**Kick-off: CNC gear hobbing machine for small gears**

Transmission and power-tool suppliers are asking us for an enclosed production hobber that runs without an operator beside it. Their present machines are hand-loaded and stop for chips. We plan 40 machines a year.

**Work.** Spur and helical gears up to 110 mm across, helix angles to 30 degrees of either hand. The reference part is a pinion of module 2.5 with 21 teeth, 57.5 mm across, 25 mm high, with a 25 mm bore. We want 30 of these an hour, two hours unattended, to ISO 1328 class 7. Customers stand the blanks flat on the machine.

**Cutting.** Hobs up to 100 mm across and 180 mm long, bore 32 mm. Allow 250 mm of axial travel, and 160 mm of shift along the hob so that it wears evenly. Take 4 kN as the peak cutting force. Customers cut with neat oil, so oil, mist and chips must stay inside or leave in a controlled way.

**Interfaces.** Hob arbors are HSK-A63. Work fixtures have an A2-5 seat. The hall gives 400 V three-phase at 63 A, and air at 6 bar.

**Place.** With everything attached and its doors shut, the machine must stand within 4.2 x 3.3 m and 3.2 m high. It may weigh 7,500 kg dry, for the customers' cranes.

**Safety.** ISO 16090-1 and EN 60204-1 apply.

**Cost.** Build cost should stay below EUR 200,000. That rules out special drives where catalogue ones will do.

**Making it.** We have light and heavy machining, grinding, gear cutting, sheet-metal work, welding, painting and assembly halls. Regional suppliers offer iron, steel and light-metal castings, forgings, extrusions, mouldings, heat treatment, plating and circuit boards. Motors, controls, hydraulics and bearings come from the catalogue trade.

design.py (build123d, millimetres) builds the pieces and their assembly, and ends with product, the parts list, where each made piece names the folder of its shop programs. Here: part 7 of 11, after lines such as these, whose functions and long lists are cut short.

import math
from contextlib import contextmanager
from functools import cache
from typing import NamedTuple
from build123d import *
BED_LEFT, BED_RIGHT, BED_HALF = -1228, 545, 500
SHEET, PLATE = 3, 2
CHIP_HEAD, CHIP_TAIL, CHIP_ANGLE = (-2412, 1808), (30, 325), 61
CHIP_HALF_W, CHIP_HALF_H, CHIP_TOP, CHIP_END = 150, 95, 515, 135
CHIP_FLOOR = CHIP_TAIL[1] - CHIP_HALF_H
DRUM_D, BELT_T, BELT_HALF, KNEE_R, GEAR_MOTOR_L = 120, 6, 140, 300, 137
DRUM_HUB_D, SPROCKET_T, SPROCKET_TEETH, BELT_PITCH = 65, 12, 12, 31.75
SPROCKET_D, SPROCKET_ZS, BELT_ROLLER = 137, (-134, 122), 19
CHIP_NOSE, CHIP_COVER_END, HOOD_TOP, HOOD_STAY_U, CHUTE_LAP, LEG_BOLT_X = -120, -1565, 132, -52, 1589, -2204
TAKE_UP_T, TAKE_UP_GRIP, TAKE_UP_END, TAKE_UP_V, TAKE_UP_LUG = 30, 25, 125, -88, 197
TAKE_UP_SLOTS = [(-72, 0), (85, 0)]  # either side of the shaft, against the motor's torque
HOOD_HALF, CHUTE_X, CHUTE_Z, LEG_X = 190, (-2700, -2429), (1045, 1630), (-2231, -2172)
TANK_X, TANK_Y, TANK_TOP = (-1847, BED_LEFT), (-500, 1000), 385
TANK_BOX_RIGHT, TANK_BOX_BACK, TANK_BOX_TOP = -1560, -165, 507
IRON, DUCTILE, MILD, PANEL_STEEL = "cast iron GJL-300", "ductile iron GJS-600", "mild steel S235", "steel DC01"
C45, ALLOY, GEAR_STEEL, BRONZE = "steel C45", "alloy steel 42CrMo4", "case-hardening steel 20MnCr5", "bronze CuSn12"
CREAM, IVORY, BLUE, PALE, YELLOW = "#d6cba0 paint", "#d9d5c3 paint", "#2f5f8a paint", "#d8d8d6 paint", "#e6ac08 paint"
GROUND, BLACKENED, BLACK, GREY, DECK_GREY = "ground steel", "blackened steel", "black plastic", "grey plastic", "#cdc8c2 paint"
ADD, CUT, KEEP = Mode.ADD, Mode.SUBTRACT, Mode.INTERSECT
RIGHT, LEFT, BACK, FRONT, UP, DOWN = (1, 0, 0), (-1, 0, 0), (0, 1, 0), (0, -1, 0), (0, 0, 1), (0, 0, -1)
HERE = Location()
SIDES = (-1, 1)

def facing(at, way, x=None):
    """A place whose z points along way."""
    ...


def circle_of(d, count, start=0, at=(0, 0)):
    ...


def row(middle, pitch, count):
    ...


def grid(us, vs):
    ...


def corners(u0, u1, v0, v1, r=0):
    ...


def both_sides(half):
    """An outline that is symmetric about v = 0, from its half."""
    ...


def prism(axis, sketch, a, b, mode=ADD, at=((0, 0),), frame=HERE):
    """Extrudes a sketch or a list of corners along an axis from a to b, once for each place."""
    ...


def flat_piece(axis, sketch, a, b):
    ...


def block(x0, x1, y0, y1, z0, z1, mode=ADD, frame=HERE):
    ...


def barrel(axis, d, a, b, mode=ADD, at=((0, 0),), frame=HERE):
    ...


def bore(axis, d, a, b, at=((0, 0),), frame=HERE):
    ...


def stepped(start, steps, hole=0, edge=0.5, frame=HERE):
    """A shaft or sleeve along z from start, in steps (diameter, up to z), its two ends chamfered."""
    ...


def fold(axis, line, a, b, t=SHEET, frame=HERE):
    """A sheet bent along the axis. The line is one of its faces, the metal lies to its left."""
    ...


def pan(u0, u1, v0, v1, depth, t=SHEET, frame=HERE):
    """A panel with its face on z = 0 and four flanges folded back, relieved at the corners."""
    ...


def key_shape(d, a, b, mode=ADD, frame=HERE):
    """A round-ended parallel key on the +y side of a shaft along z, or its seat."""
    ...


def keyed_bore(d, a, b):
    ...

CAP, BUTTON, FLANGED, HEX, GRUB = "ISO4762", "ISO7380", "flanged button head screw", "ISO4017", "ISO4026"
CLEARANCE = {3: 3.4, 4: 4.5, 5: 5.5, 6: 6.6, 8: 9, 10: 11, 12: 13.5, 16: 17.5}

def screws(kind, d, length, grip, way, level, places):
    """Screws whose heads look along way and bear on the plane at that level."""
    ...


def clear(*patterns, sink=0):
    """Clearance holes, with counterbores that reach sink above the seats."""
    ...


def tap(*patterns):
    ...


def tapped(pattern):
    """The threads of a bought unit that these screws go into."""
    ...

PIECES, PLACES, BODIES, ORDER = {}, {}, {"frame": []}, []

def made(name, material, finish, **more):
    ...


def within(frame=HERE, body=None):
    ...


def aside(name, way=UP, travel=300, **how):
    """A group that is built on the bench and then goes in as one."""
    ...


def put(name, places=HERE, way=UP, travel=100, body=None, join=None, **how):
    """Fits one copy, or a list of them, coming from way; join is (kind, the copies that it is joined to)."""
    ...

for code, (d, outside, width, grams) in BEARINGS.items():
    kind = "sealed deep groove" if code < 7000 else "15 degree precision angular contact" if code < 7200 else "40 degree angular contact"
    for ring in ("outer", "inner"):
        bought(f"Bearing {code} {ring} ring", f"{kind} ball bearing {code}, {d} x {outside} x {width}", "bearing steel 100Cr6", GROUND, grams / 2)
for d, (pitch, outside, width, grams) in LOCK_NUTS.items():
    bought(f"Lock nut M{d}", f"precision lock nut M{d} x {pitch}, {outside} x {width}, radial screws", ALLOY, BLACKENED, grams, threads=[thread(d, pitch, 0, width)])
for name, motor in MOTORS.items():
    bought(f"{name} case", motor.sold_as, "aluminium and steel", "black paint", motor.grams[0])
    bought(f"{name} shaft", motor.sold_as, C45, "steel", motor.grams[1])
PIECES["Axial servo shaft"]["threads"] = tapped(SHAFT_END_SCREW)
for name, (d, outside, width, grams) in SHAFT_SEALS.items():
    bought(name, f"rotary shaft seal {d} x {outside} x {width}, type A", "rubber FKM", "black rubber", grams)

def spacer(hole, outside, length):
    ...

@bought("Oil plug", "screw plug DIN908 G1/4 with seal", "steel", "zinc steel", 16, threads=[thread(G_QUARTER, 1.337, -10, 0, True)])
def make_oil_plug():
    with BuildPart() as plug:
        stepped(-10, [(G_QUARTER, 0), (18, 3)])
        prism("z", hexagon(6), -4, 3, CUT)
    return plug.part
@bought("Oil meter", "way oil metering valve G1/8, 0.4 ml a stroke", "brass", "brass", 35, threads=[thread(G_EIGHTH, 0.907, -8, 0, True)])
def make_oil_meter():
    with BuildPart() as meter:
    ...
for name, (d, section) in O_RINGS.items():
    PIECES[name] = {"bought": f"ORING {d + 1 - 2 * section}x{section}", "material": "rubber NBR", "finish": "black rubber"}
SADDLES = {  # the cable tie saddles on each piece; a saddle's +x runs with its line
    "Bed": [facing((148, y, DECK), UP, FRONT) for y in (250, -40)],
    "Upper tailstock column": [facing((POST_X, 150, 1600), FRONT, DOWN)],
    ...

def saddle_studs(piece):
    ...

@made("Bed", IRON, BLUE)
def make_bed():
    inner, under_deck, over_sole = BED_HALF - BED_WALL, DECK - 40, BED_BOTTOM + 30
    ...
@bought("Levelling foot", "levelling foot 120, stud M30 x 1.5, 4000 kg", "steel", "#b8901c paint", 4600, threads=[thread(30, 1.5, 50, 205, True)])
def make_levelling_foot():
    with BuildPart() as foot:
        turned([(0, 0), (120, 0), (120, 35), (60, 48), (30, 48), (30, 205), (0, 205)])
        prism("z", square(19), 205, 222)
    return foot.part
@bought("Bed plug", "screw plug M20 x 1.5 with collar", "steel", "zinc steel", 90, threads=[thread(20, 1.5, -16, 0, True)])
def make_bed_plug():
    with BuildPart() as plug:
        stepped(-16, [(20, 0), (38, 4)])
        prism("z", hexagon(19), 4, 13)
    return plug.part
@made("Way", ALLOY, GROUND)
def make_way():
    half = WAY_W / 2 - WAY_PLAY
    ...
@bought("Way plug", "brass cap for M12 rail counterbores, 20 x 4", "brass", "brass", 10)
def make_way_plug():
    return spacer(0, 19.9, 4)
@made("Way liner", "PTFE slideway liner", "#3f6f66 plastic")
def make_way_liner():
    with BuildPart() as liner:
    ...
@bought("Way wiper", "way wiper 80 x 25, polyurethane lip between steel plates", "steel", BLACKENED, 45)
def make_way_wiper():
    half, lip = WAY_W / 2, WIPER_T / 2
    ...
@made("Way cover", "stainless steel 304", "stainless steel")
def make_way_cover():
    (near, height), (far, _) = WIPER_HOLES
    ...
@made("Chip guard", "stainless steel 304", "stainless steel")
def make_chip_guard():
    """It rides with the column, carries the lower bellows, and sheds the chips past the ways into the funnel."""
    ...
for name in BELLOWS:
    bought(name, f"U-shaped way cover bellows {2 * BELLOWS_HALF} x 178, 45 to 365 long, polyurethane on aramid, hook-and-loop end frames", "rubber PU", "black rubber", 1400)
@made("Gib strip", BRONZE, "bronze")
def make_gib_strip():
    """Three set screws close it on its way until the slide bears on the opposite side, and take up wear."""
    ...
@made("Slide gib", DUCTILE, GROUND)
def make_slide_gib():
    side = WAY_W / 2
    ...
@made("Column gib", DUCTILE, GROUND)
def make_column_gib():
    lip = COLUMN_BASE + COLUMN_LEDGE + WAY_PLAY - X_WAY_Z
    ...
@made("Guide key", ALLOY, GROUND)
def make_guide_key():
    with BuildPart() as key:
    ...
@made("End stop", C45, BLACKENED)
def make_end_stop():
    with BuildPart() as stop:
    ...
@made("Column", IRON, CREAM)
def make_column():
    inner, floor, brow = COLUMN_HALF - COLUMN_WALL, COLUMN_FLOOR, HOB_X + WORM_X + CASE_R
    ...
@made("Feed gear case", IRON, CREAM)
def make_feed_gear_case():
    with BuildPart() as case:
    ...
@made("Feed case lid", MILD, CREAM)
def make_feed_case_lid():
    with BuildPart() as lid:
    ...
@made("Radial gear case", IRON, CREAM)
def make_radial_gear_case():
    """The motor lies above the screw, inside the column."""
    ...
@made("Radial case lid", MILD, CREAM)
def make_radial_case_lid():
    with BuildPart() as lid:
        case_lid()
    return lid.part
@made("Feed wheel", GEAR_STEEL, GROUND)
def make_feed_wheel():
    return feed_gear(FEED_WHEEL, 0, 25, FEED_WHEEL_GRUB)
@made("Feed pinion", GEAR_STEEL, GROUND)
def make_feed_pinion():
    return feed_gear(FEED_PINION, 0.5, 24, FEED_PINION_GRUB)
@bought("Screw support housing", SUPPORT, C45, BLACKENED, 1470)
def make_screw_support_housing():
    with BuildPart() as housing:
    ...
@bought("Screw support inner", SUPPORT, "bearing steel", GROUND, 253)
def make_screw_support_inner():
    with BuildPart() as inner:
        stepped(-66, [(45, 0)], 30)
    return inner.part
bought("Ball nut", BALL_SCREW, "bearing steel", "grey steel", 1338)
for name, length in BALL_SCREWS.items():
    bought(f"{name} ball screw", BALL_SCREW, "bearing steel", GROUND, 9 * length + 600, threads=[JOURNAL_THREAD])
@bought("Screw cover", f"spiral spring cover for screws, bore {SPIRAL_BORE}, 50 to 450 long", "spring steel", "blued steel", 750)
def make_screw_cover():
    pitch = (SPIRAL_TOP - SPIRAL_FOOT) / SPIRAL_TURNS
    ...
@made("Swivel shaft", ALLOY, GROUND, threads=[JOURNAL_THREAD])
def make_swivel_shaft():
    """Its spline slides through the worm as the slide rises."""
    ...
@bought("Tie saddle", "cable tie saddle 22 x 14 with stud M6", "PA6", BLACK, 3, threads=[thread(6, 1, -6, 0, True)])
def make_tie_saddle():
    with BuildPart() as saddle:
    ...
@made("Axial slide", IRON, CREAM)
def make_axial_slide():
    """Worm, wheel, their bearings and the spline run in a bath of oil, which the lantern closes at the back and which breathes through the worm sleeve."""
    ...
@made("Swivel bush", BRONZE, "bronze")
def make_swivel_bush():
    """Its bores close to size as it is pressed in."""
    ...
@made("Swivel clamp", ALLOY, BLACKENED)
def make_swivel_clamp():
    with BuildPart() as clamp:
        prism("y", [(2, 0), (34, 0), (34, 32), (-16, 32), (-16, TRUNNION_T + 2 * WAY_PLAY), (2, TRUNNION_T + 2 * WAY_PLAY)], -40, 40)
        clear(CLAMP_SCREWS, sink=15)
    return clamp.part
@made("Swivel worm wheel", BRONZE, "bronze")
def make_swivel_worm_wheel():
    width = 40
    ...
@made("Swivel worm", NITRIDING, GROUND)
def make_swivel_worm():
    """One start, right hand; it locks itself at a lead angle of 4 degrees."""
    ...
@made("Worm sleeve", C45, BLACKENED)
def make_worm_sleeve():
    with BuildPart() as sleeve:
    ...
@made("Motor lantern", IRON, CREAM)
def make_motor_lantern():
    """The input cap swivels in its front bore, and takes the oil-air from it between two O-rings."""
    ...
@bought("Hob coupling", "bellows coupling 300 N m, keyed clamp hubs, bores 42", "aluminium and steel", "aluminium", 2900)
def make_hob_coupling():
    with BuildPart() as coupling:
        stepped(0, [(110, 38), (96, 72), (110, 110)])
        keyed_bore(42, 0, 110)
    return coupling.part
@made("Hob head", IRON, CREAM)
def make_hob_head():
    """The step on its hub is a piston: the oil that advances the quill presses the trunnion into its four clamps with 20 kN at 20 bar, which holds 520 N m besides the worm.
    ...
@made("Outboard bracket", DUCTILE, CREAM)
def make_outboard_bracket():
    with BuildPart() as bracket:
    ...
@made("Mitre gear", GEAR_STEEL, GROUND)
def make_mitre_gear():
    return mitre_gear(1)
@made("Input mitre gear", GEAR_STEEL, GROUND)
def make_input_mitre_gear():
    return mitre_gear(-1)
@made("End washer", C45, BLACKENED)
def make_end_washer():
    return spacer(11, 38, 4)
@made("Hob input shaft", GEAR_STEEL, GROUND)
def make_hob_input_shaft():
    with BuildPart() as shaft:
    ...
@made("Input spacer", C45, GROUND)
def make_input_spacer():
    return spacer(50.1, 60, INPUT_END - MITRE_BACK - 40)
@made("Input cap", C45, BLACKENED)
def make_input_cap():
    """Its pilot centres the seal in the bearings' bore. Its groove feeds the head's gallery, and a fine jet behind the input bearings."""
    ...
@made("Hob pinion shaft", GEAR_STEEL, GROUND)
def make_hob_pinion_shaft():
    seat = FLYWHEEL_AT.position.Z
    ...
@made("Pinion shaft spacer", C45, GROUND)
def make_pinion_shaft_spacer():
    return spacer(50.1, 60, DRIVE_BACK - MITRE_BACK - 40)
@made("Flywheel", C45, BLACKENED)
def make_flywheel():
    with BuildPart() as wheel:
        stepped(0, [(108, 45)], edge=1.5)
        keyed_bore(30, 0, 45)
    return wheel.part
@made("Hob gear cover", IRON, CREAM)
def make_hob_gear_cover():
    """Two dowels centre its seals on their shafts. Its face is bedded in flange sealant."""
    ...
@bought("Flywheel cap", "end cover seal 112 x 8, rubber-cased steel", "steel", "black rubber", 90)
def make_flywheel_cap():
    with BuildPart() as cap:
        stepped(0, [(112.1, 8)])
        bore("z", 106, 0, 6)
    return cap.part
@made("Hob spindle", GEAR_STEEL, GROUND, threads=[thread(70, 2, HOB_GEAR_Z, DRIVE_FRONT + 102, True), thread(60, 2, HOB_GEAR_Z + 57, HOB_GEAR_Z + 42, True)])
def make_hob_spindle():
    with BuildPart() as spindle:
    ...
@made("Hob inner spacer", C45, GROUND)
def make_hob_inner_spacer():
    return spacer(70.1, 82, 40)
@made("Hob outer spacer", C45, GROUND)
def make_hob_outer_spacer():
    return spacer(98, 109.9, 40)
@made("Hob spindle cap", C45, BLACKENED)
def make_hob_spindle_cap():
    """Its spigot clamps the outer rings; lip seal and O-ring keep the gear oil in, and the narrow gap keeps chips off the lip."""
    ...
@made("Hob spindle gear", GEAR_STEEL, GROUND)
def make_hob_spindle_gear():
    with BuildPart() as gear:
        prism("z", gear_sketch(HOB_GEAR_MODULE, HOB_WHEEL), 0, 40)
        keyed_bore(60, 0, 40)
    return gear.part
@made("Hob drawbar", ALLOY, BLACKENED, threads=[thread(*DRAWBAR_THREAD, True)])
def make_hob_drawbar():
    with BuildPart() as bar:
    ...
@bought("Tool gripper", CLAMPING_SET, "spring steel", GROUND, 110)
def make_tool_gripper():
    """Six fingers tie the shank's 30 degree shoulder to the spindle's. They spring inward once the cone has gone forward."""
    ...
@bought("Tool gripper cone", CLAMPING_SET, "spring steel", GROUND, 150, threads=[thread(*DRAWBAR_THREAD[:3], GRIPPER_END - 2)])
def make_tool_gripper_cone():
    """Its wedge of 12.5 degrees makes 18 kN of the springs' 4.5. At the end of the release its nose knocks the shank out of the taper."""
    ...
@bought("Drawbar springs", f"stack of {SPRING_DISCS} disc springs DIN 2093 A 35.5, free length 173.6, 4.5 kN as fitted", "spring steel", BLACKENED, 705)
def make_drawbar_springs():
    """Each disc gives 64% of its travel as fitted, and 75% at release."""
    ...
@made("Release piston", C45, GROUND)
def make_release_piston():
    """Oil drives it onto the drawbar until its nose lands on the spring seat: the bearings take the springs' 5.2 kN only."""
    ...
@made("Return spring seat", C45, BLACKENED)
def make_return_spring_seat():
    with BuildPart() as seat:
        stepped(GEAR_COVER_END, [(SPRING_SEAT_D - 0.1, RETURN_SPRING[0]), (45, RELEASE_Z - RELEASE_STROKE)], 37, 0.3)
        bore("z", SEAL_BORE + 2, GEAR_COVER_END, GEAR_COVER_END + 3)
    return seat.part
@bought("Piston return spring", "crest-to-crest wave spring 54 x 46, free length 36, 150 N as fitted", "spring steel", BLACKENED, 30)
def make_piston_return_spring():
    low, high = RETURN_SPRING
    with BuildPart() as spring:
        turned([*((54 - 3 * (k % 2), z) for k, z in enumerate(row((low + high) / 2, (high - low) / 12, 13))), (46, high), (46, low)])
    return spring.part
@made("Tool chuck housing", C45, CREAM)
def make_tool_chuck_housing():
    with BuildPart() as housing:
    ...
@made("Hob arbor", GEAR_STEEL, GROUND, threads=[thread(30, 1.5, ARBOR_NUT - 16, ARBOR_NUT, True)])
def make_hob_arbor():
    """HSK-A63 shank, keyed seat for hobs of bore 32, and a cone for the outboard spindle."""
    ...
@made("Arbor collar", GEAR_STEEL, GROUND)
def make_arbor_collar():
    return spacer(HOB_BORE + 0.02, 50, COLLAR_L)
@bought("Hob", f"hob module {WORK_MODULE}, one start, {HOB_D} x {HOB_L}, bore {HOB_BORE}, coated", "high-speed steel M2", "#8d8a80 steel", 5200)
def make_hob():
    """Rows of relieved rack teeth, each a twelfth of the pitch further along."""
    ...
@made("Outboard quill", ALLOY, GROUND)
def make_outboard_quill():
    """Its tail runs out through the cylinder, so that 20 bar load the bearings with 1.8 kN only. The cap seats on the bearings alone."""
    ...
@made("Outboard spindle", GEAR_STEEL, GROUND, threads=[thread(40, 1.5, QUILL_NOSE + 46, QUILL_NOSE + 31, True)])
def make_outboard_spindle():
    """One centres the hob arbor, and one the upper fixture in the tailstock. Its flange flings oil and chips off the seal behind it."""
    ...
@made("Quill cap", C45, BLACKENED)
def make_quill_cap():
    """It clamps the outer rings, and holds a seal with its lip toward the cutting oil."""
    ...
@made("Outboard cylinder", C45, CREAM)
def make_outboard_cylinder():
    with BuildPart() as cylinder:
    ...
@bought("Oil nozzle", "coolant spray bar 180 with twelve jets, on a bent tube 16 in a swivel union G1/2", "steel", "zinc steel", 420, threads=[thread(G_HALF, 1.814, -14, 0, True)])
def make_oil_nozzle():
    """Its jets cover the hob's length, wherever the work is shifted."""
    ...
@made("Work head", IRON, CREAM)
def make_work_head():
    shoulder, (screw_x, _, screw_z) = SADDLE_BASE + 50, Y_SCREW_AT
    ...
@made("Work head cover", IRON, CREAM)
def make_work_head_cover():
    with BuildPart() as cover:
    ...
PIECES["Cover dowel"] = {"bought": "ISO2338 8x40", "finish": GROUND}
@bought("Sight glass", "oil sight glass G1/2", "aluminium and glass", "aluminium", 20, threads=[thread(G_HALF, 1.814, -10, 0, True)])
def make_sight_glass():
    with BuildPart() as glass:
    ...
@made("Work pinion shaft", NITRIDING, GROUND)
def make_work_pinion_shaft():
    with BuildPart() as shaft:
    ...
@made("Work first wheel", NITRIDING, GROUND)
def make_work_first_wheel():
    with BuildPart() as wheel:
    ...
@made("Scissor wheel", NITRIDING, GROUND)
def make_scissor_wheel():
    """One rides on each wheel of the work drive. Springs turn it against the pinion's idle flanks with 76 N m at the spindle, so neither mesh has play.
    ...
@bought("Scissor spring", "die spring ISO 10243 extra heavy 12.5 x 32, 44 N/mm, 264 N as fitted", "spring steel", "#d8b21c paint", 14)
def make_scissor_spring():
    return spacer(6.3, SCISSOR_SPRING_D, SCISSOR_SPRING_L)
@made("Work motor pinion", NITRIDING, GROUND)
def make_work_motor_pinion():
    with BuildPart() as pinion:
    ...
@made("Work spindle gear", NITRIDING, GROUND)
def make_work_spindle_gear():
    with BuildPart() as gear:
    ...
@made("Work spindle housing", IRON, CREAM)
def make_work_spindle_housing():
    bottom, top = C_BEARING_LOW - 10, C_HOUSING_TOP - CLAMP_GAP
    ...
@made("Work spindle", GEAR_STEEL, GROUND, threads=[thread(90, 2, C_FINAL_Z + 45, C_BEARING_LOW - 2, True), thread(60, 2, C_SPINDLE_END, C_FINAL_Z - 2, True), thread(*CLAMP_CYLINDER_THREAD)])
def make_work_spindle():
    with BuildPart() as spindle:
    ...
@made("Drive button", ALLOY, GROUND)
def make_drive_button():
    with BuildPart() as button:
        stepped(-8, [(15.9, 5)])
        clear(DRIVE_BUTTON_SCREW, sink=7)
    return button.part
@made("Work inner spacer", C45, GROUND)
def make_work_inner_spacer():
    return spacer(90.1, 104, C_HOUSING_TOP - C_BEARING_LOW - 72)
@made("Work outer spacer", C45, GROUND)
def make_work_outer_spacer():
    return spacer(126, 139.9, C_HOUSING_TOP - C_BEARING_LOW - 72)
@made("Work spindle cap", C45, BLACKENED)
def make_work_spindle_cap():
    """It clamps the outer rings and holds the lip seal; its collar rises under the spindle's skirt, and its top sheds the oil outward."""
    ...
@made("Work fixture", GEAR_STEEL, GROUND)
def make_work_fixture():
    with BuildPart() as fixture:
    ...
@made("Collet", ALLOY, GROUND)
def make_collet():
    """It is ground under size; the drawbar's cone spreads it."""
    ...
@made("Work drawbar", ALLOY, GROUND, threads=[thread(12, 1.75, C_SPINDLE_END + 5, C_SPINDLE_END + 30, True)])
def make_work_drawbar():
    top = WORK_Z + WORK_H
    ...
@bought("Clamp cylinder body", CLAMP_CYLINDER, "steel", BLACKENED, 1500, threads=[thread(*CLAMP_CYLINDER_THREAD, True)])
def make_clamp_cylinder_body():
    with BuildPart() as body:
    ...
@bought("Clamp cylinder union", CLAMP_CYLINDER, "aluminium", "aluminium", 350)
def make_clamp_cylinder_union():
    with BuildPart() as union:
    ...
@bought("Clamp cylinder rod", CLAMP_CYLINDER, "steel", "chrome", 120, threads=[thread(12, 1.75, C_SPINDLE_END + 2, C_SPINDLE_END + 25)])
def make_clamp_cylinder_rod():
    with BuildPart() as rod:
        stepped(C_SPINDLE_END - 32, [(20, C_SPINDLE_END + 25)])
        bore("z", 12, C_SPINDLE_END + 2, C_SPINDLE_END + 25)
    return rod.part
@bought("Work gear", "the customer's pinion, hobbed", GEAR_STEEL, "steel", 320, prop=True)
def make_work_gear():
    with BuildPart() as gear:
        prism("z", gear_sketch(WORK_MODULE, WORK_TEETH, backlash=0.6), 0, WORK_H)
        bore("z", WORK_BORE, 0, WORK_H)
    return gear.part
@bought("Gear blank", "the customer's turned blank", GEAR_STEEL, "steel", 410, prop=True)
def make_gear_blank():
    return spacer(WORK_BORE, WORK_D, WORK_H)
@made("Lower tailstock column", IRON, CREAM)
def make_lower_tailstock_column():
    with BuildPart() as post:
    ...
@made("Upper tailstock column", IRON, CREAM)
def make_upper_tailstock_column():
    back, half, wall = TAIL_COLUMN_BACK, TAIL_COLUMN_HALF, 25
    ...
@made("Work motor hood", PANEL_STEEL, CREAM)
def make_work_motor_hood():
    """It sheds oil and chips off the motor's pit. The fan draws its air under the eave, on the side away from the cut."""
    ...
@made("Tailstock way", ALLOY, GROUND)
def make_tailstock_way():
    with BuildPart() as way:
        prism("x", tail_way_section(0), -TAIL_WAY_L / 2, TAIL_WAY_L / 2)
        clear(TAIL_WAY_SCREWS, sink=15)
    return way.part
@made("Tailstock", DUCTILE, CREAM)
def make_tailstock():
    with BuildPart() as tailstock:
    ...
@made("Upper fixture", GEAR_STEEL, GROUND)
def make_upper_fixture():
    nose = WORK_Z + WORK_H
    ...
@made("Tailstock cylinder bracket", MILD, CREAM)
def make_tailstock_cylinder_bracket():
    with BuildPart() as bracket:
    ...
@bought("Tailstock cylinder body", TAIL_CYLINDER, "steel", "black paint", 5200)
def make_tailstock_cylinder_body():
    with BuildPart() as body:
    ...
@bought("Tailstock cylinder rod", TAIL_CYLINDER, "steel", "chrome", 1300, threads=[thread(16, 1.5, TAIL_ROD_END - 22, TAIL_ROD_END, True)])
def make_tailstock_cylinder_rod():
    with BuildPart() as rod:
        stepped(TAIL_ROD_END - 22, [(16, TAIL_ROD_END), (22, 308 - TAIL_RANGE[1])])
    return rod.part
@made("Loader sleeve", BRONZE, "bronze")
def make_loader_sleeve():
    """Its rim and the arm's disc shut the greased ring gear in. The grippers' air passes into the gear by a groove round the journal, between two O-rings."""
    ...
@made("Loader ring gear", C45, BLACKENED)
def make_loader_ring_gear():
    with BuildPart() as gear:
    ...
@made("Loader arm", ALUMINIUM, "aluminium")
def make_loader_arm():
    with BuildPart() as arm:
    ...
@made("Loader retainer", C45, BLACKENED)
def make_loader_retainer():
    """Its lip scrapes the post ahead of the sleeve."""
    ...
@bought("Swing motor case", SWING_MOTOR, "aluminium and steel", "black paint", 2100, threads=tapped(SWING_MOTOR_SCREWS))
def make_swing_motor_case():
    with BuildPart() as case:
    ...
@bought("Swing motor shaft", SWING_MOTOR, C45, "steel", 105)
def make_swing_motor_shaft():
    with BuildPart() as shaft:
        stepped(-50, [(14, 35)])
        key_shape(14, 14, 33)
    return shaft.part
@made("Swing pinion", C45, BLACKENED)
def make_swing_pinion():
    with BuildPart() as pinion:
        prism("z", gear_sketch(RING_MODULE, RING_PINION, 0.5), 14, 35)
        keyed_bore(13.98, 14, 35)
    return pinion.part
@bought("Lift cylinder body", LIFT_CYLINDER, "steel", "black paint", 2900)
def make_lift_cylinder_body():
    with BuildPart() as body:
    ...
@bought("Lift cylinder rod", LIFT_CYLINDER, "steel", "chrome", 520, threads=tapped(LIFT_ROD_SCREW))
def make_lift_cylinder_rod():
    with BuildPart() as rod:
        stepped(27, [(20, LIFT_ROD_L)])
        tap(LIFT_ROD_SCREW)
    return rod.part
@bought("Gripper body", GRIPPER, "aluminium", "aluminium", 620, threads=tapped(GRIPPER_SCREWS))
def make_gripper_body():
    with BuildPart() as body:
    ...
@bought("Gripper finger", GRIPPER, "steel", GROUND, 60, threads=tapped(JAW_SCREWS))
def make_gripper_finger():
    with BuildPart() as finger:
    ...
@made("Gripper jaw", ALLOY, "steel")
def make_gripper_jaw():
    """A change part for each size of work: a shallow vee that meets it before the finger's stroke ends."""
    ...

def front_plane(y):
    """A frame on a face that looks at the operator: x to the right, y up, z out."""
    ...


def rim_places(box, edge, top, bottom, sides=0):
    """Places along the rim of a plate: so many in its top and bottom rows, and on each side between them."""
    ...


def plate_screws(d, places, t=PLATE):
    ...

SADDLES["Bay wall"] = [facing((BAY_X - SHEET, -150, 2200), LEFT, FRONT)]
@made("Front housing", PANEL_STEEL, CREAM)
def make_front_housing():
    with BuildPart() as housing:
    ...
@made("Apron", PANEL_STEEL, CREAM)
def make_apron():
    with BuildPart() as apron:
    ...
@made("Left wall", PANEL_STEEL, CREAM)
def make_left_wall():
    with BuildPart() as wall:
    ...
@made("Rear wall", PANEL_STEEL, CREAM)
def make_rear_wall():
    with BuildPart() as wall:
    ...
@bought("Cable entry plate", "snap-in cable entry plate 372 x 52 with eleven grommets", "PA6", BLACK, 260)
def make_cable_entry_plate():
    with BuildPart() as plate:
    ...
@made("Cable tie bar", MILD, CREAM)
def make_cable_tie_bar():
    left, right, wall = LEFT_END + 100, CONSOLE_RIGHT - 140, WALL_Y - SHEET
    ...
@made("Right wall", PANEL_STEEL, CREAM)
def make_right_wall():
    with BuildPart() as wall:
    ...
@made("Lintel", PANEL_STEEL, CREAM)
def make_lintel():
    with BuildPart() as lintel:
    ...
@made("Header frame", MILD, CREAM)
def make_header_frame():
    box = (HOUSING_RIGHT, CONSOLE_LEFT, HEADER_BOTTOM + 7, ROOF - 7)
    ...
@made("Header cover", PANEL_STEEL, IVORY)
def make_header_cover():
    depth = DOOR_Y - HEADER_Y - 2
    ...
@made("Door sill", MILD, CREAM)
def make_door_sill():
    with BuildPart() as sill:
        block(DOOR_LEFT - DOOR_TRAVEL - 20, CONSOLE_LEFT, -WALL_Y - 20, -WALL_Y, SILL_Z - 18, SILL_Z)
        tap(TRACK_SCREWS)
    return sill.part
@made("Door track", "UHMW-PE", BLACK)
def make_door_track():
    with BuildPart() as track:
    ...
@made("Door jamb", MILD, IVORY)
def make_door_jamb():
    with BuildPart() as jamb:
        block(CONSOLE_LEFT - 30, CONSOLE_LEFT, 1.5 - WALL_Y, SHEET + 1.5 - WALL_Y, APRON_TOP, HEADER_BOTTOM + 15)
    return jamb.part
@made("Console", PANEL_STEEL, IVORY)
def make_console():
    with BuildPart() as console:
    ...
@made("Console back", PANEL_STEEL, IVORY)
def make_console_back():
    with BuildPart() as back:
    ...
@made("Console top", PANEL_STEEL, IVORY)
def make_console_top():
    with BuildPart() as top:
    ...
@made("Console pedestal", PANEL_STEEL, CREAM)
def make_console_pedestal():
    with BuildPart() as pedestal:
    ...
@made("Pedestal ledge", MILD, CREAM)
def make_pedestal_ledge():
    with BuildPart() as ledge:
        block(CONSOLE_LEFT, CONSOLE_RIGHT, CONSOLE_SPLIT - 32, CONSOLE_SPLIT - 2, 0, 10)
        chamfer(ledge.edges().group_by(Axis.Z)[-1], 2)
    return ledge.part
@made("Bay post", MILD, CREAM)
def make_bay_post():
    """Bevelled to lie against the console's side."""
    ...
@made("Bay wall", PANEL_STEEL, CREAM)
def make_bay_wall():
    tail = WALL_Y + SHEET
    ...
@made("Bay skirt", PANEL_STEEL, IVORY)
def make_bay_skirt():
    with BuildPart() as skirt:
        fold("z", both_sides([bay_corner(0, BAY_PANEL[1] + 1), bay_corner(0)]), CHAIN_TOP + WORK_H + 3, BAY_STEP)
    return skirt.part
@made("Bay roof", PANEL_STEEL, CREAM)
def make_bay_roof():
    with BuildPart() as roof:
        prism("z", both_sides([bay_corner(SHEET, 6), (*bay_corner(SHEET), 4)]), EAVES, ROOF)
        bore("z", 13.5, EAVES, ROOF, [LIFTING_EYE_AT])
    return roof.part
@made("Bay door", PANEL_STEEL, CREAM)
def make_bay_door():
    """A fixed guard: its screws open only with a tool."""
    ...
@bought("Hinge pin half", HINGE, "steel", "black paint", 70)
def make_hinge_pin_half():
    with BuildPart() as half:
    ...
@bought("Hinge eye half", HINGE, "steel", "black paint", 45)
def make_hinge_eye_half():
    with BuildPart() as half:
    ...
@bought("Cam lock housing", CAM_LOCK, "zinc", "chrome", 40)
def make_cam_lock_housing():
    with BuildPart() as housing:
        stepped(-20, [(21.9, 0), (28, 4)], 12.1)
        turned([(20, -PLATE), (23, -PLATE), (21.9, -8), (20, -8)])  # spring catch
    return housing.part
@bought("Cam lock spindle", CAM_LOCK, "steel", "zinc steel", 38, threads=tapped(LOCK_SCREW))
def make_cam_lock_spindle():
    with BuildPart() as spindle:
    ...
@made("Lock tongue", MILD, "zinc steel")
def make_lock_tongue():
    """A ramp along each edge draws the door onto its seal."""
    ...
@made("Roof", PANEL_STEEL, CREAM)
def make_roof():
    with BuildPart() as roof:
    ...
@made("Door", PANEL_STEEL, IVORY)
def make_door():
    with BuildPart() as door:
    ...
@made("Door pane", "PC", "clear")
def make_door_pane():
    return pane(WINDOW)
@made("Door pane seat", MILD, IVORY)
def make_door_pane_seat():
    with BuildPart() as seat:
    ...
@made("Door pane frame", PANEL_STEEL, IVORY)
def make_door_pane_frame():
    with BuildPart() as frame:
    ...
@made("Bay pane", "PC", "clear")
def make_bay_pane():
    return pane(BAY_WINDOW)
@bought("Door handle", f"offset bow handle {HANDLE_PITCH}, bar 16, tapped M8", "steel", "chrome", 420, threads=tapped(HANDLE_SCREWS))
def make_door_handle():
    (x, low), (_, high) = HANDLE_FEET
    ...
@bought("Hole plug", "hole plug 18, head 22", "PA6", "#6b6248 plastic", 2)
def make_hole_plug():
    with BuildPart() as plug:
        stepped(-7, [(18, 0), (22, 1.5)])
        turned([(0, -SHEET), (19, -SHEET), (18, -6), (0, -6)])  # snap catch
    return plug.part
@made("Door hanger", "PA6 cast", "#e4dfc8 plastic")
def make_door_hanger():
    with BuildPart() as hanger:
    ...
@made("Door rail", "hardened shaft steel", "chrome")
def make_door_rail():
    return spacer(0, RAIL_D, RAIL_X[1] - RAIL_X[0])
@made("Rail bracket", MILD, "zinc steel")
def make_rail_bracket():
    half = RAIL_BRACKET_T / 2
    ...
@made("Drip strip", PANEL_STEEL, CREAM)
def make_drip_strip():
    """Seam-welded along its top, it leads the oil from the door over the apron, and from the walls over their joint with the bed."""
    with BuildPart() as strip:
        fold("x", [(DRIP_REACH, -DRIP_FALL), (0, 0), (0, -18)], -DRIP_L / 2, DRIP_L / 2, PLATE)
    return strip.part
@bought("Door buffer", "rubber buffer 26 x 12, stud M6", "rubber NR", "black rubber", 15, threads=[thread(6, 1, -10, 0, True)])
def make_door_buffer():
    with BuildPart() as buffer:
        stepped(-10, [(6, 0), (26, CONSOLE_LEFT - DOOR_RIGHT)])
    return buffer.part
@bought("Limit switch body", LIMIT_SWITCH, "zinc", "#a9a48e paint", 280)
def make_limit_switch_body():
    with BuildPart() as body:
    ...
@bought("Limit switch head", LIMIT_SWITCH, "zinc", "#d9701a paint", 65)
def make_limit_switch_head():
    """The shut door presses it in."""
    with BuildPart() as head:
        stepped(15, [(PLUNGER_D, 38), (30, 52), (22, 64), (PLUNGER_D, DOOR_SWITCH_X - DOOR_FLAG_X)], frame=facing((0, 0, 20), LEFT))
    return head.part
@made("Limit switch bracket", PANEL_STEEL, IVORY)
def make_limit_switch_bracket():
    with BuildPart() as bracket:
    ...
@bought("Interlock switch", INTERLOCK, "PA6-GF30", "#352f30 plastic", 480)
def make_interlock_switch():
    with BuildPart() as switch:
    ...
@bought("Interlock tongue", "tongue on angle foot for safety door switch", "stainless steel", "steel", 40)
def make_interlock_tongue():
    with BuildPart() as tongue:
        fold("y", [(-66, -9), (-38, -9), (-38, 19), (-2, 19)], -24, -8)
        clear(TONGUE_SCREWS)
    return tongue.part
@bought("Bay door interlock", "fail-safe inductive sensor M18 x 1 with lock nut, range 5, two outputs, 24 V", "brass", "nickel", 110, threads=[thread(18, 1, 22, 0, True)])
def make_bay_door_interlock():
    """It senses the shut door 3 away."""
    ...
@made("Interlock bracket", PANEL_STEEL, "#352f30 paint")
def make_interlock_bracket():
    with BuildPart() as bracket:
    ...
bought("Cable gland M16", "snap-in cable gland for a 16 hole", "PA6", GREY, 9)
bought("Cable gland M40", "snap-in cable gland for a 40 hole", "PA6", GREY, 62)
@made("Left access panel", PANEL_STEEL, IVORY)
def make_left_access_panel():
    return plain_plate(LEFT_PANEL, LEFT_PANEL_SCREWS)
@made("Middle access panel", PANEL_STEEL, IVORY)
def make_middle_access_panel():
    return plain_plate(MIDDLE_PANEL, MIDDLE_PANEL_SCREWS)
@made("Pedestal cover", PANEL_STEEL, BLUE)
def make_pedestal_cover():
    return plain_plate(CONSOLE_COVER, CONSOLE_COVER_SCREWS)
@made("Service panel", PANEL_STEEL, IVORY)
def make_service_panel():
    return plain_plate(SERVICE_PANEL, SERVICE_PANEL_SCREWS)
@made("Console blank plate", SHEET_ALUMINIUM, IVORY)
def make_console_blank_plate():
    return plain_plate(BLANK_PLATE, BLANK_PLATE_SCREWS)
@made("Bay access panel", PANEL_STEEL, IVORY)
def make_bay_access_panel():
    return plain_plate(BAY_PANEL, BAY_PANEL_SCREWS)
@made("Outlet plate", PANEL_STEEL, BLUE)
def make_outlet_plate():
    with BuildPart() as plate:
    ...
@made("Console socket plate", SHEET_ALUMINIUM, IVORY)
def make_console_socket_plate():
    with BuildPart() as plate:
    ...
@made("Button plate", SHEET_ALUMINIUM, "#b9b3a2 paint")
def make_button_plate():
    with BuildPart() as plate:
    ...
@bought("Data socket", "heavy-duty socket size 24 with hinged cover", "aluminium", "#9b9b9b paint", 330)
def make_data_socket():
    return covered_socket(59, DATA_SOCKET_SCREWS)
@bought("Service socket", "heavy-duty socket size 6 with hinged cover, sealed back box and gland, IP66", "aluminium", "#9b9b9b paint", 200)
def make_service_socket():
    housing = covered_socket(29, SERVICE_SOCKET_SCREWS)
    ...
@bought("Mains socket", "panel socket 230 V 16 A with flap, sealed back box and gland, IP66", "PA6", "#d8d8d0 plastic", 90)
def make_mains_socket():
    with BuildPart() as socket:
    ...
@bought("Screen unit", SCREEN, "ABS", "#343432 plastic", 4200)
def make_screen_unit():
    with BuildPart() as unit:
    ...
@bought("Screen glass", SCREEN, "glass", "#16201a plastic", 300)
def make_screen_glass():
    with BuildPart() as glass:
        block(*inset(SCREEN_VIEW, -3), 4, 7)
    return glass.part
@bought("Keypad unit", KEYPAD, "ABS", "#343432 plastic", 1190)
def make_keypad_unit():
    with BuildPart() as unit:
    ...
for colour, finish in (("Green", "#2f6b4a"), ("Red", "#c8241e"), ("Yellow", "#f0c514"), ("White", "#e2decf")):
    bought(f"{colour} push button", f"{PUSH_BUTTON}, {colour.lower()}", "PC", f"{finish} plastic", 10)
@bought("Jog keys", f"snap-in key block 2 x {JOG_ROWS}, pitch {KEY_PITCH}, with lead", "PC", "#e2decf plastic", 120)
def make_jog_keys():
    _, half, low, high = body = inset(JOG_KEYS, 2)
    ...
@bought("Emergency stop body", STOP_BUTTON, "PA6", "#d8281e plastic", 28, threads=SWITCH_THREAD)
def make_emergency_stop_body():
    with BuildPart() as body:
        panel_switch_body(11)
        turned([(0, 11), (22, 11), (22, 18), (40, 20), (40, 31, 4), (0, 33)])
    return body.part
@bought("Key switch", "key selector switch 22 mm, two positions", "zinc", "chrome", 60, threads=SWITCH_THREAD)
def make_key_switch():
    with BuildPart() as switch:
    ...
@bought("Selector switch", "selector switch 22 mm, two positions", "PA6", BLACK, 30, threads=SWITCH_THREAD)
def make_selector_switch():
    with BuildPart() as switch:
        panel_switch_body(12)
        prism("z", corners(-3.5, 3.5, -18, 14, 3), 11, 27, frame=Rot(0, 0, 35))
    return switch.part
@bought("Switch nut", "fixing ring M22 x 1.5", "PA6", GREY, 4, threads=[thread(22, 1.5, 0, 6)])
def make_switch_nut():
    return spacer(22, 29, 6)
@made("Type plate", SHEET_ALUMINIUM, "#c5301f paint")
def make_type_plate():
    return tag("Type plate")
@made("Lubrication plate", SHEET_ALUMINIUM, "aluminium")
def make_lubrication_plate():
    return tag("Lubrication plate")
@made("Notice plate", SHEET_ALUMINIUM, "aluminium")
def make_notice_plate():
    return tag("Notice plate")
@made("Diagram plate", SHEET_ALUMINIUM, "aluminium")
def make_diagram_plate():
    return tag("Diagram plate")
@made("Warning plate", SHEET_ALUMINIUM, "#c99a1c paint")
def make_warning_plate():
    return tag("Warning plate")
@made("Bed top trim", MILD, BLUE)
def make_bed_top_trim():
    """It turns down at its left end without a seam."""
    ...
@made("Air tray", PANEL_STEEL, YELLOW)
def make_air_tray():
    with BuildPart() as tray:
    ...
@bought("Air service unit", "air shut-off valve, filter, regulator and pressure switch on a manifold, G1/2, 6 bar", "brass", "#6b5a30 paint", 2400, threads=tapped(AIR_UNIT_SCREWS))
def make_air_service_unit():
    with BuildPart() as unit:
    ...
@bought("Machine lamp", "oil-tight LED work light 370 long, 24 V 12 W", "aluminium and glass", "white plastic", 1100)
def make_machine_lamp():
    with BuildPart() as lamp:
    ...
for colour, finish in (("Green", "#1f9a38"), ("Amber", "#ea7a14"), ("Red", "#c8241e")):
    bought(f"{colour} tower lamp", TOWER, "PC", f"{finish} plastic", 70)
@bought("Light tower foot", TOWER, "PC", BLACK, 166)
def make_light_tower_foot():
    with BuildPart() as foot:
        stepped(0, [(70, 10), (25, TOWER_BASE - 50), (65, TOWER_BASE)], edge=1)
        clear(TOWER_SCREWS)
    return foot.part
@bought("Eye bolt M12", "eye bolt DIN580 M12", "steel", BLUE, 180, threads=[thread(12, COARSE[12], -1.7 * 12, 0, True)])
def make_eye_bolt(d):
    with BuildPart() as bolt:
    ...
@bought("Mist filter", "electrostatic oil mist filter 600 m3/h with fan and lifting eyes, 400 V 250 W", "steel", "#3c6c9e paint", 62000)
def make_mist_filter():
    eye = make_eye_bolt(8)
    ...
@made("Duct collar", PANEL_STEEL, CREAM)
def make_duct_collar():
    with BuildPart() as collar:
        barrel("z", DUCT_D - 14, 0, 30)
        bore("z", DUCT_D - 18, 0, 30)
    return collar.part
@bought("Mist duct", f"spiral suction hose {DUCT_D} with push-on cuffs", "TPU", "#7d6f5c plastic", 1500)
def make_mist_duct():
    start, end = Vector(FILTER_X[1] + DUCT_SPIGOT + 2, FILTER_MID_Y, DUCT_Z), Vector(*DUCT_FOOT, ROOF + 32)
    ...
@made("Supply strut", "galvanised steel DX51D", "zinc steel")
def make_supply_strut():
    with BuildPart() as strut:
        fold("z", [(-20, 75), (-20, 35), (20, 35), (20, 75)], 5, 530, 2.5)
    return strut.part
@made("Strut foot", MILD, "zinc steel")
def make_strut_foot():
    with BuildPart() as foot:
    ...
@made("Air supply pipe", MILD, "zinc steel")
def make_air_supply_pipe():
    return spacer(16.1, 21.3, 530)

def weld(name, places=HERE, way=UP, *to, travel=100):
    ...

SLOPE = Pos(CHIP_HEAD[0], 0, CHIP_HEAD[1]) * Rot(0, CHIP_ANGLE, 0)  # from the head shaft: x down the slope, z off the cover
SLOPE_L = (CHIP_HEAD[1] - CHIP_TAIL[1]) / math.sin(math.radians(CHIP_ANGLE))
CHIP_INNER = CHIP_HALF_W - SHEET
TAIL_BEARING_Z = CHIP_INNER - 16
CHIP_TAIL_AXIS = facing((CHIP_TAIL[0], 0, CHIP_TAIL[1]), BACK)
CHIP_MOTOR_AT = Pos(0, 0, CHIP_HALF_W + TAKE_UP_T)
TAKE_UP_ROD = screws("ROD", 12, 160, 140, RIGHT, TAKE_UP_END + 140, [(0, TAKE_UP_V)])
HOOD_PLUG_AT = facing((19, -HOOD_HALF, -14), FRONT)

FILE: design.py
SADDLES["Chip conveyor side"] = [SLOPE * facing((u, CHIP_HALF_W, 20), BACK) for u in (750, 1100)]
TANK_LID = (TANK_X[0], TANK_BOX_RIGHT, TANK_Y[0], TANK_BOX_BACK)
PUMP_PLATE_TOP, PUMP_PLATE_T = TANK_TOP, 6
TANK_ENDS = [HERE, Pos(sum(TANK_X), sum(TANK_Y)) * Rot(0, 0, 180)]
LEVEL_GAUGE_AT = front_plane(TANK_Y[0]) * Pos(-1719, 240)


def from_both_sides(kind, d, length, grip, half, places):
    front, back = (screws(kind, d, length, grip, way, side * half, places) for side, way in zip(SIDES, (FRONT, BACK)))
    return front._replace(seats=front.seats + back.seats)


GEAR_MOTOR_SCREWS = screws(BUTTON, 8, 16, 7, UP, 7, grid((-33, 33), (-33, 33)))
HUB_SCREW = screws(CAP, 10, 35, 4, UP, GEAR_MOTOR_L + 4, [(0, 0)])
TAKE_UP_SCREWS = from_both_sides(CAP, 8, 30, TAKE_UP_GRIP, CHIP_HALF_W + TAKE_UP_GRIP, TAKE_UP_SLOTS).at(SLOPE)
TAIL_AXLE_SCREWS = from_both_sides(BUTTON, 8, 16, SHEET, CHIP_HALF_W, [CHIP_TAIL])
HOOD_SCREWS = from_both_sides(BUTTON, 8, 16, PLATE, HOOD_HALF, [(HOOD_STAY_U, 114)])
CHUTE_HALVES = [HERE, Pos(sum(CHUTE_X), 0) * Rot(0, 0, 180)]
CHUTE_SCREWS = screws(FLANGED, 6, 10, PLATE, FRONT, -CHIP_HALF_W - PLATE, grid((-2645, -2521), [1615]))
CHIP_LEG_SCREWS = from_both_sides(HEX, 10, 20, SHEET, CHIP_HALF_W, grid([LEG_BOLT_X], (893, 1026)))
CHIP_FOOT_SCREWS = from_both_sides(HEX, 10, 20, SHEET, CHIP_HALF_W, grid([LEG_BOLT_X], [200]))
CHIP_COVER_SCREWS = screws(BUTTON, 5, 8, PLATE, UP, CHIP_HALF_H + PLATE, grid(row(741, 284, 5), (10 - CHIP_INNER, CHIP_INNER - 10))).at(SLOPE)
TUNNEL_COVER_SCREWS = screws(BUTTON, 5, 8, SHEET, UP, CHIP_TOP + SHEET, grid([(CHIP_COVER_END + BED_LEFT) / 2], (10 - CHIP_INNER, CHIP_INNER - 10)))
TANK_LID_SCREWS = plate_screws(6, rim_places(TANK_LID, 22, 2, 2), SHEET).at(Pos(0, 0, TANK_BOX_TOP))
COOLANT_PUMP_SCREWS = screws(CAP, 6, 16, 10, UP, 10, circle_of(160, 4, 45))
LEVEL_GAUGE_SCREWS = screws(HEX, 12, 30, 16 + SHEET, UP, 16, grid([0], row(0, 127, 2)))


def on_slope(u, v):
    place = (SLOPE * Pos(u, 0, v)).position
    return place.X, place.Z


def knee(v):
    return on_slope(SLOPE_L - v * math.tan(math.radians(CHIP_ANGLE / 2)), v)


def chip_line(v, u, x, round_knee=False):
    """A line so far above the conveyor's middle, from u on the slope to x on the level."""
    return [on_slope(u, v), (*knee(v), KNEE_R - v) if round_knee else knee(v), (x, CHIP_TAIL[1] + v)]


def cover_line(under, u, x):
    """A line so far under the cover, which leaves the slope above the knee."""
    v = CHIP_HALF_H - under
    end = (on_slope(0, v)[1] - CHIP_TOP + under) / math.sin(math.radians(CHIP_ANGLE))
    return [on_slope(u, v), on_slope(end, v), (x, CHIP_TOP - under)]


def pair(half, thickness, frame=HERE):
    """Places for a piece drawn from y = 0 to its thickness, with the outer faces at +-half."""
    return [frame * Pos(0, y, 0) for y in (-half, half - thickness)]


CHUTE_EDGE = [on_slope(CHIP_NOSE, CHIP_HALF_H), on_slope(CHIP_NOSE, -122), (CHUTE_X[0] + 6, CHUTE_LAP)]


@made("Chip conveyor side", PANEL_STEEL, PALE)
def make_chip_conveyor_side():
    throat = (on_slope(0, -CHIP_HALF_H)[1] - CHUTE_LAP) / math.sin(math.radians(CHIP_ANGLE))
    with BuildPart() as side:
        prism("y", [*CHUTE_EDGE, *chip_line(-CHIP_HALF_H, throat, CHIP_END), *cover_line(0, 0, CHIP_END)[:0:-1]], 0, SHEET)
        prism("y", corners(-30, 25, -14, CHIP_HALF_H + 15, 13), 0, SHEET, CUT, frame=SLOPE)
        prism("y", corners(-2, 2, 8, 28, 2), 0, SHEET, CUT, grid(row(BED_LEFT - 150, 12, 20), [CHIP_FLOOR]))  # the oil drains into the tank
        rear = Pos(0, -CHIP_INNER, 0)
        clear(TAIL_AXLE_SCREWS.at(rear))
        tap(TAKE_UP_SCREWS.at(rear), saddle_studs("Chip conveyor side").at(rear))
        bore("y", CHUTE_SCREWS.d, 0, SHEET, [(x, z) for x, _, z in (seat.position for seat in CHUTE_SCREWS.at(*CHUTE_HALVES).seats)])  # tapped for either hand
    return side.part


@made("Chip conveyor floor", PANEL_STEEL, PALE)
def make_chip_conveyor_floor():
    with BuildPart() as floor:
        fold("y", [*chip_line(-CHIP_HALF_H, 140, CHIP_END), (CHIP_END, CHIP_TOP)], -CHIP_INNER, CHIP_INNER)
    return floor.part


def belt_strip(v, u, x):
    return flat_piece("y", [*chip_line(v, u, x, True), *chip_line(v + 5, u, x, True)[::-1]], 0, 25)


@made("Belt track", MILD, "steel")
def make_belt_track():
    return belt_strip(DRUM_D / 2 - 5.5, 80, CHIP_TAIL[0] - 80)


@made("Upper knee guide", MILD, "steel")
def make_upper_knee_guide():
    return belt_strip(DRUM_D / 2 + BELT_T + 0.5, SLOPE_L - KNEE_R, knee(0)[0] + KNEE_R)


@made("Lower knee guide", MILD, "steel")
def make_lower_knee_guide():
    return belt_strip(0.5 - DRUM_D / 2, SLOPE_L - KNEE_R, knee(0)[0] + KNEE_R)


@made("Chip cover rail", MILD, PALE)
def make_chip_cover_rail():
    with BuildPart() as rail:
        fold("y", cover_line(4, 140, BED_LEFT), 0, 20, 4)
        tap(*(p.at(Pos(0, CHIP_INNER, 0)) for p in (CHIP_COVER_SCREWS, TUNNEL_COVER_SCREWS)))
    return rail.part


@made("Chip conveyor cover", PANEL_STEEL, PALE)
def make_chip_conveyor_cover():
    with BuildPart() as cover:
        fold("y", cover_line(0, CHIP_NOSE, CHIP_COVER_END), -CHIP_HALF_W, CHIP_HALF_W, PLATE)
        clear(CHIP_COVER_SCREWS)
    return cover.part


@made("Tunnel cover", PANEL_STEEL, BLUE)
def make_tunnel_cover():
    with BuildPart() as cover:
        prism("z", corners(CHIP_COVER_END + 1, BED_LEFT - 1, -CHIP_HALF_W - 10, CHIP_HALF_W + 10, 3), CHIP_TOP, CHIP_TOP + SHEET)
        clear(TUNNEL_COVER_SCREWS)
    return cover.part


@made("Chute back", PANEL_STEEL, PALE)
def make_chute_back():
    with BuildPart() as back:
        fold("y", CHUTE_EDGE, -CHIP_INNER, CHIP_INNER)
    return back.part


@made("Chip chute", PANEL_STEEL, PALE)
def make_chip_chute():
    """Two of these angles are welded at the corners."""
    right = CHUTE_X[1] - PLATE
    with BuildPart() as chute:
        fold("z", [(right, CHIP_HALF_W), (right, -CHIP_HALF_W), (CHUTE_X[0], -CHIP_HALF_W)], *CHUTE_Z, PLATE)
        block(right - 5, CHUTE_X[1], -HOOD_HALF, HOOD_HALF, CHUTE_LAP - 2, CHUTE_Z[1], CUT)
        clear(CHUTE_SCREWS)
    return chute.part


@made("Conveyor lifting lug", MILD, PALE)
def make_conveyor_lifting_lug():
    with BuildPart() as lug:
        prism("y", [(-41, -90), (41, -90), (41, 41, 41), (-41, 41, 41)], 0, 6)
        bore("y", 50, 0, 6)
    return lug.part


@made("Chip leg gusset", PANEL_STEEL, PALE)
def make_chip_leg_gusset():
    with BuildPart() as gusset:
        prism("y", [on_slope(545, -CHIP_HALF_H), *grid(LEG_X, [818]), on_slope(883, -CHIP_HALF_H)], 0, SHEET)
        clear(CHIP_LEG_SCREWS.at(Pos(0, -CHIP_INNER, 0)))
    return gusset.part


@made("Chip conveyor leg", MILD, PALE)
def make_chip_conveyor_leg():
    with BuildPart() as leg:
        fold("z", both_sides(grid(LEG_X[::-1], [CHIP_INNER])), 150, 1060, 5)
        tap(CHIP_LEG_SCREWS, CHIP_FOOT_SCREWS)
    return leg.part


@made("Chip leg slider", PANEL_STEEL, PALE)
def make_chip_leg_slider():
    with BuildPart() as slider:
        fold("z", both_sides(grid((LEG_X[1], LEG_X[0] - SHEET), [CHIP_HALF_W])), 0, 310)
        prism("y", corners(-5.5, 5.5, 105, 285, 5.5), -CHIP_HALF_W, CHIP_HALF_W, CUT, [(LEG_BOLT_X, 0)])
    return slider.part


@made("Chip hood", PANEL_STEEL, PALE)
def make_chip_hood():
    with BuildPart() as hood:
        pan(-HOOD_TOP, HOOD_TOP, -HOOD_HALF, HOOD_HALF, 205, PLATE, Pos(0, 0, HOOD_TOP))
        block(HOOD_TOP - PLATE, HOOD_TOP, -HOOD_HALF, HOOD_HALF, -HOOD_TOP, CHIP_HALF_H + 15, CUT)
        prism("y", corners(-60, 55, -HOOD_TOP, 47, 8), 0, HOOD_HALF, CUT)  # the gear motor's flange
        bore("z", 18, -PLATE, 0, frame=HOOD_PLUG_AT)
        clear(HOOD_SCREWS)
    return hood.part


@made("Hood stay", MILD, PALE)
def make_hood_stay():
    with BuildPart() as stay:
        block(HOOD_STAY_U - 10, HOOD_STAY_U + 10, PLATE - HOOD_HALF, HOOD_HALF - PLATE, CHIP_HALF_H + PLATE, CHIP_HALF_H + PLATE + 25)
        tap(HOOD_SCREWS)
    return stay.part


@made("Gear motor guard", PANEL_STEEL, PALE)
def make_gear_motor_guard():
    with BuildPart() as guard:
        fold("y", [(24, 90), (24, 125), (-74, 125), (-74, 40)], HOOD_HALF, 325, PLATE)
    return guard.part


@made("Tensioner block", MILD, "zinc steel", threads=tapped(TAKE_UP_ROD))
def make_tensioner_block():
    half = TAKE_UP_T / 2
    with BuildPart() as take_up:
        prism("y", [(-100, -48, 6), (70, -48, 10), (95, TAKE_UP_V - 14, 4), (TAKE_UP_END, TAKE_UP_V - 14), (TAKE_UP_END, 48, 6), (-100, 48, 6)], -half, half)
        bore("y", 51.96, -half, half)
        for r, a, b in ((4.5, -half, half), *((8, side * (TAKE_UP_GRIP - half), side * half) for side in SIDES)):  # slots, sunk for either hand
            prism("y", corners(-14 - r, 18 + r, -r, r, r), a, b, CUT, TAKE_UP_SLOTS)
        tap(TAKE_UP_ROD, GEAR_MOTOR_SCREWS.at(facing((0, half, 0), BACK)))
    return take_up.part


@made("Tensioner lug", MILD, PALE)
def make_tensioner_lug():
    with BuildPart() as lug:
        block(TAKE_UP_LUG, TAKE_UP_LUG + 8, -TAKE_UP_T / 2, TAKE_UP_T / 2, TAKE_UP_V - 14, TAKE_UP_V + 45)
        bore("x", CLEARANCE[12], TAKE_UP_LUG, TAKE_UP_LUG + 8, [(0, TAKE_UP_V)])
    return lug.part

PIECES["Tensioner rod"] = {"bought": "ROD M12x160", "finish": "zinc steel"}


def make_tensioner_rod():
    return spacer(0, TAKE_UP_ROD.d, -TAKE_UP_ROD.length)


def roller_places(pitch, teeth):
    """Each with its +x outward."""
    return [Rot(0, 0, (k + 0.5) * 360 / teeth) * Pos(pitch / 2 / math.sin(math.pi / teeth), 0) for k in range(teeth)]


def roller_seats(pitch, teeth, roller, a, b):
    """Tooth gaps: a seat for the roller, and flanks that open by 20 degrees."""
    r, flank = roller / 2 + 0.15, math.radians(20)
    apex = -r / math.sin(flank)
    for place in roller_places(pitch, teeth):
        prism("z", [(apex, 0, r), *both_sides([(roller, (roller - apex) * math.tan(flank))])], a, b, CUT, frame=place)


def wrapped_rollers(pitch, teeth, roller, wheel_d, a, b, frame):
    """Opens a chain's band for the teeth of a wheel, and sets its rollers in the gaps on the wheel's +x side."""
    bore("z", wheel_d + 2, a, b, frame=frame)
    barrel("z", roller, a, b, at=[tuple(p.position)[:2] for p in roller_places(pitch, teeth) if p.position.X > 0], frame=frame)


@made("Chip drum", MILD, "steel")
def make_chip_drum():
    """The hub of a sprocket for each of the belt's side chains: keyed at the head, on two sealed bearings at the tail."""
    with BuildPart() as drum:
        barrel("z", DRUM_HUB_D, 0.5 - CHIP_INNER, CHIP_INNER - 0.5)
        keyed_bore(25, -CHIP_INNER, CHIP_INNER)
        for side in SIDES:
            bore("z", 52, side * TAIL_BEARING_Z, side * CHIP_INNER)
    return drum.part


@made("Chip sprocket", "structural steel S355", "steel")
def make_chip_sprocket():
    with BuildPart() as sprocket:
        barrel("z", SPROCKET_D, 0, SPROCKET_T)
        roller_seats(BELT_PITCH, SPROCKET_TEETH, BELT_ROLLER, 0, SPROCKET_T)
        bore("z", DRUM_HUB_D + 0.2, 0, SPROCKET_T)
    return sprocket.part


def fit_drum(body, way):
    """Gives its two sprockets."""
    with within(body=body), aside(f"{body} sprockets", way, 350):
        drum = put("Chip drum")
        return [weld("Chip sprocket", Pos(0, 0, z), out, drum) for z, out in zip(SPROCKET_ZS, (DOWN, UP))]


TAIL_AXLE_STEPS = [(25, -TAIL_BEARING_Z), (24.4, TAIL_BEARING_Z), (25, CHIP_INNER)]  # relieved between its bearings


@made("Chip tail axle", C45, GROUND)
def make_chip_tail_axle():
    with BuildPart() as axle:
        stepped(-CHIP_INNER, TAIL_AXLE_STEPS, edge=0.25)
        tap(TAIL_AXLE_SCREWS.at(CHIP_TAIL_AXIS.inverse()))
    return axle.part


def gear_motor_seat():
    key_shape(25, GEAR_MOTOR_L - 60, GEAR_MOTOR_L - 28, CUT)
    tap(HUB_SCREW)


@made("Chip head shaft", C45, GROUND)
def make_chip_head_shaft():
    middle = -CHIP_MOTOR_AT.position.Z
    with BuildPart() as shaft:
        stepped(2 * middle + 5, [(25, GEAR_MOTOR_L)], edge=0.2)
        key_shape(25, middle - 16, middle + 16, CUT)
        gear_motor_seat()
    return shaft.part
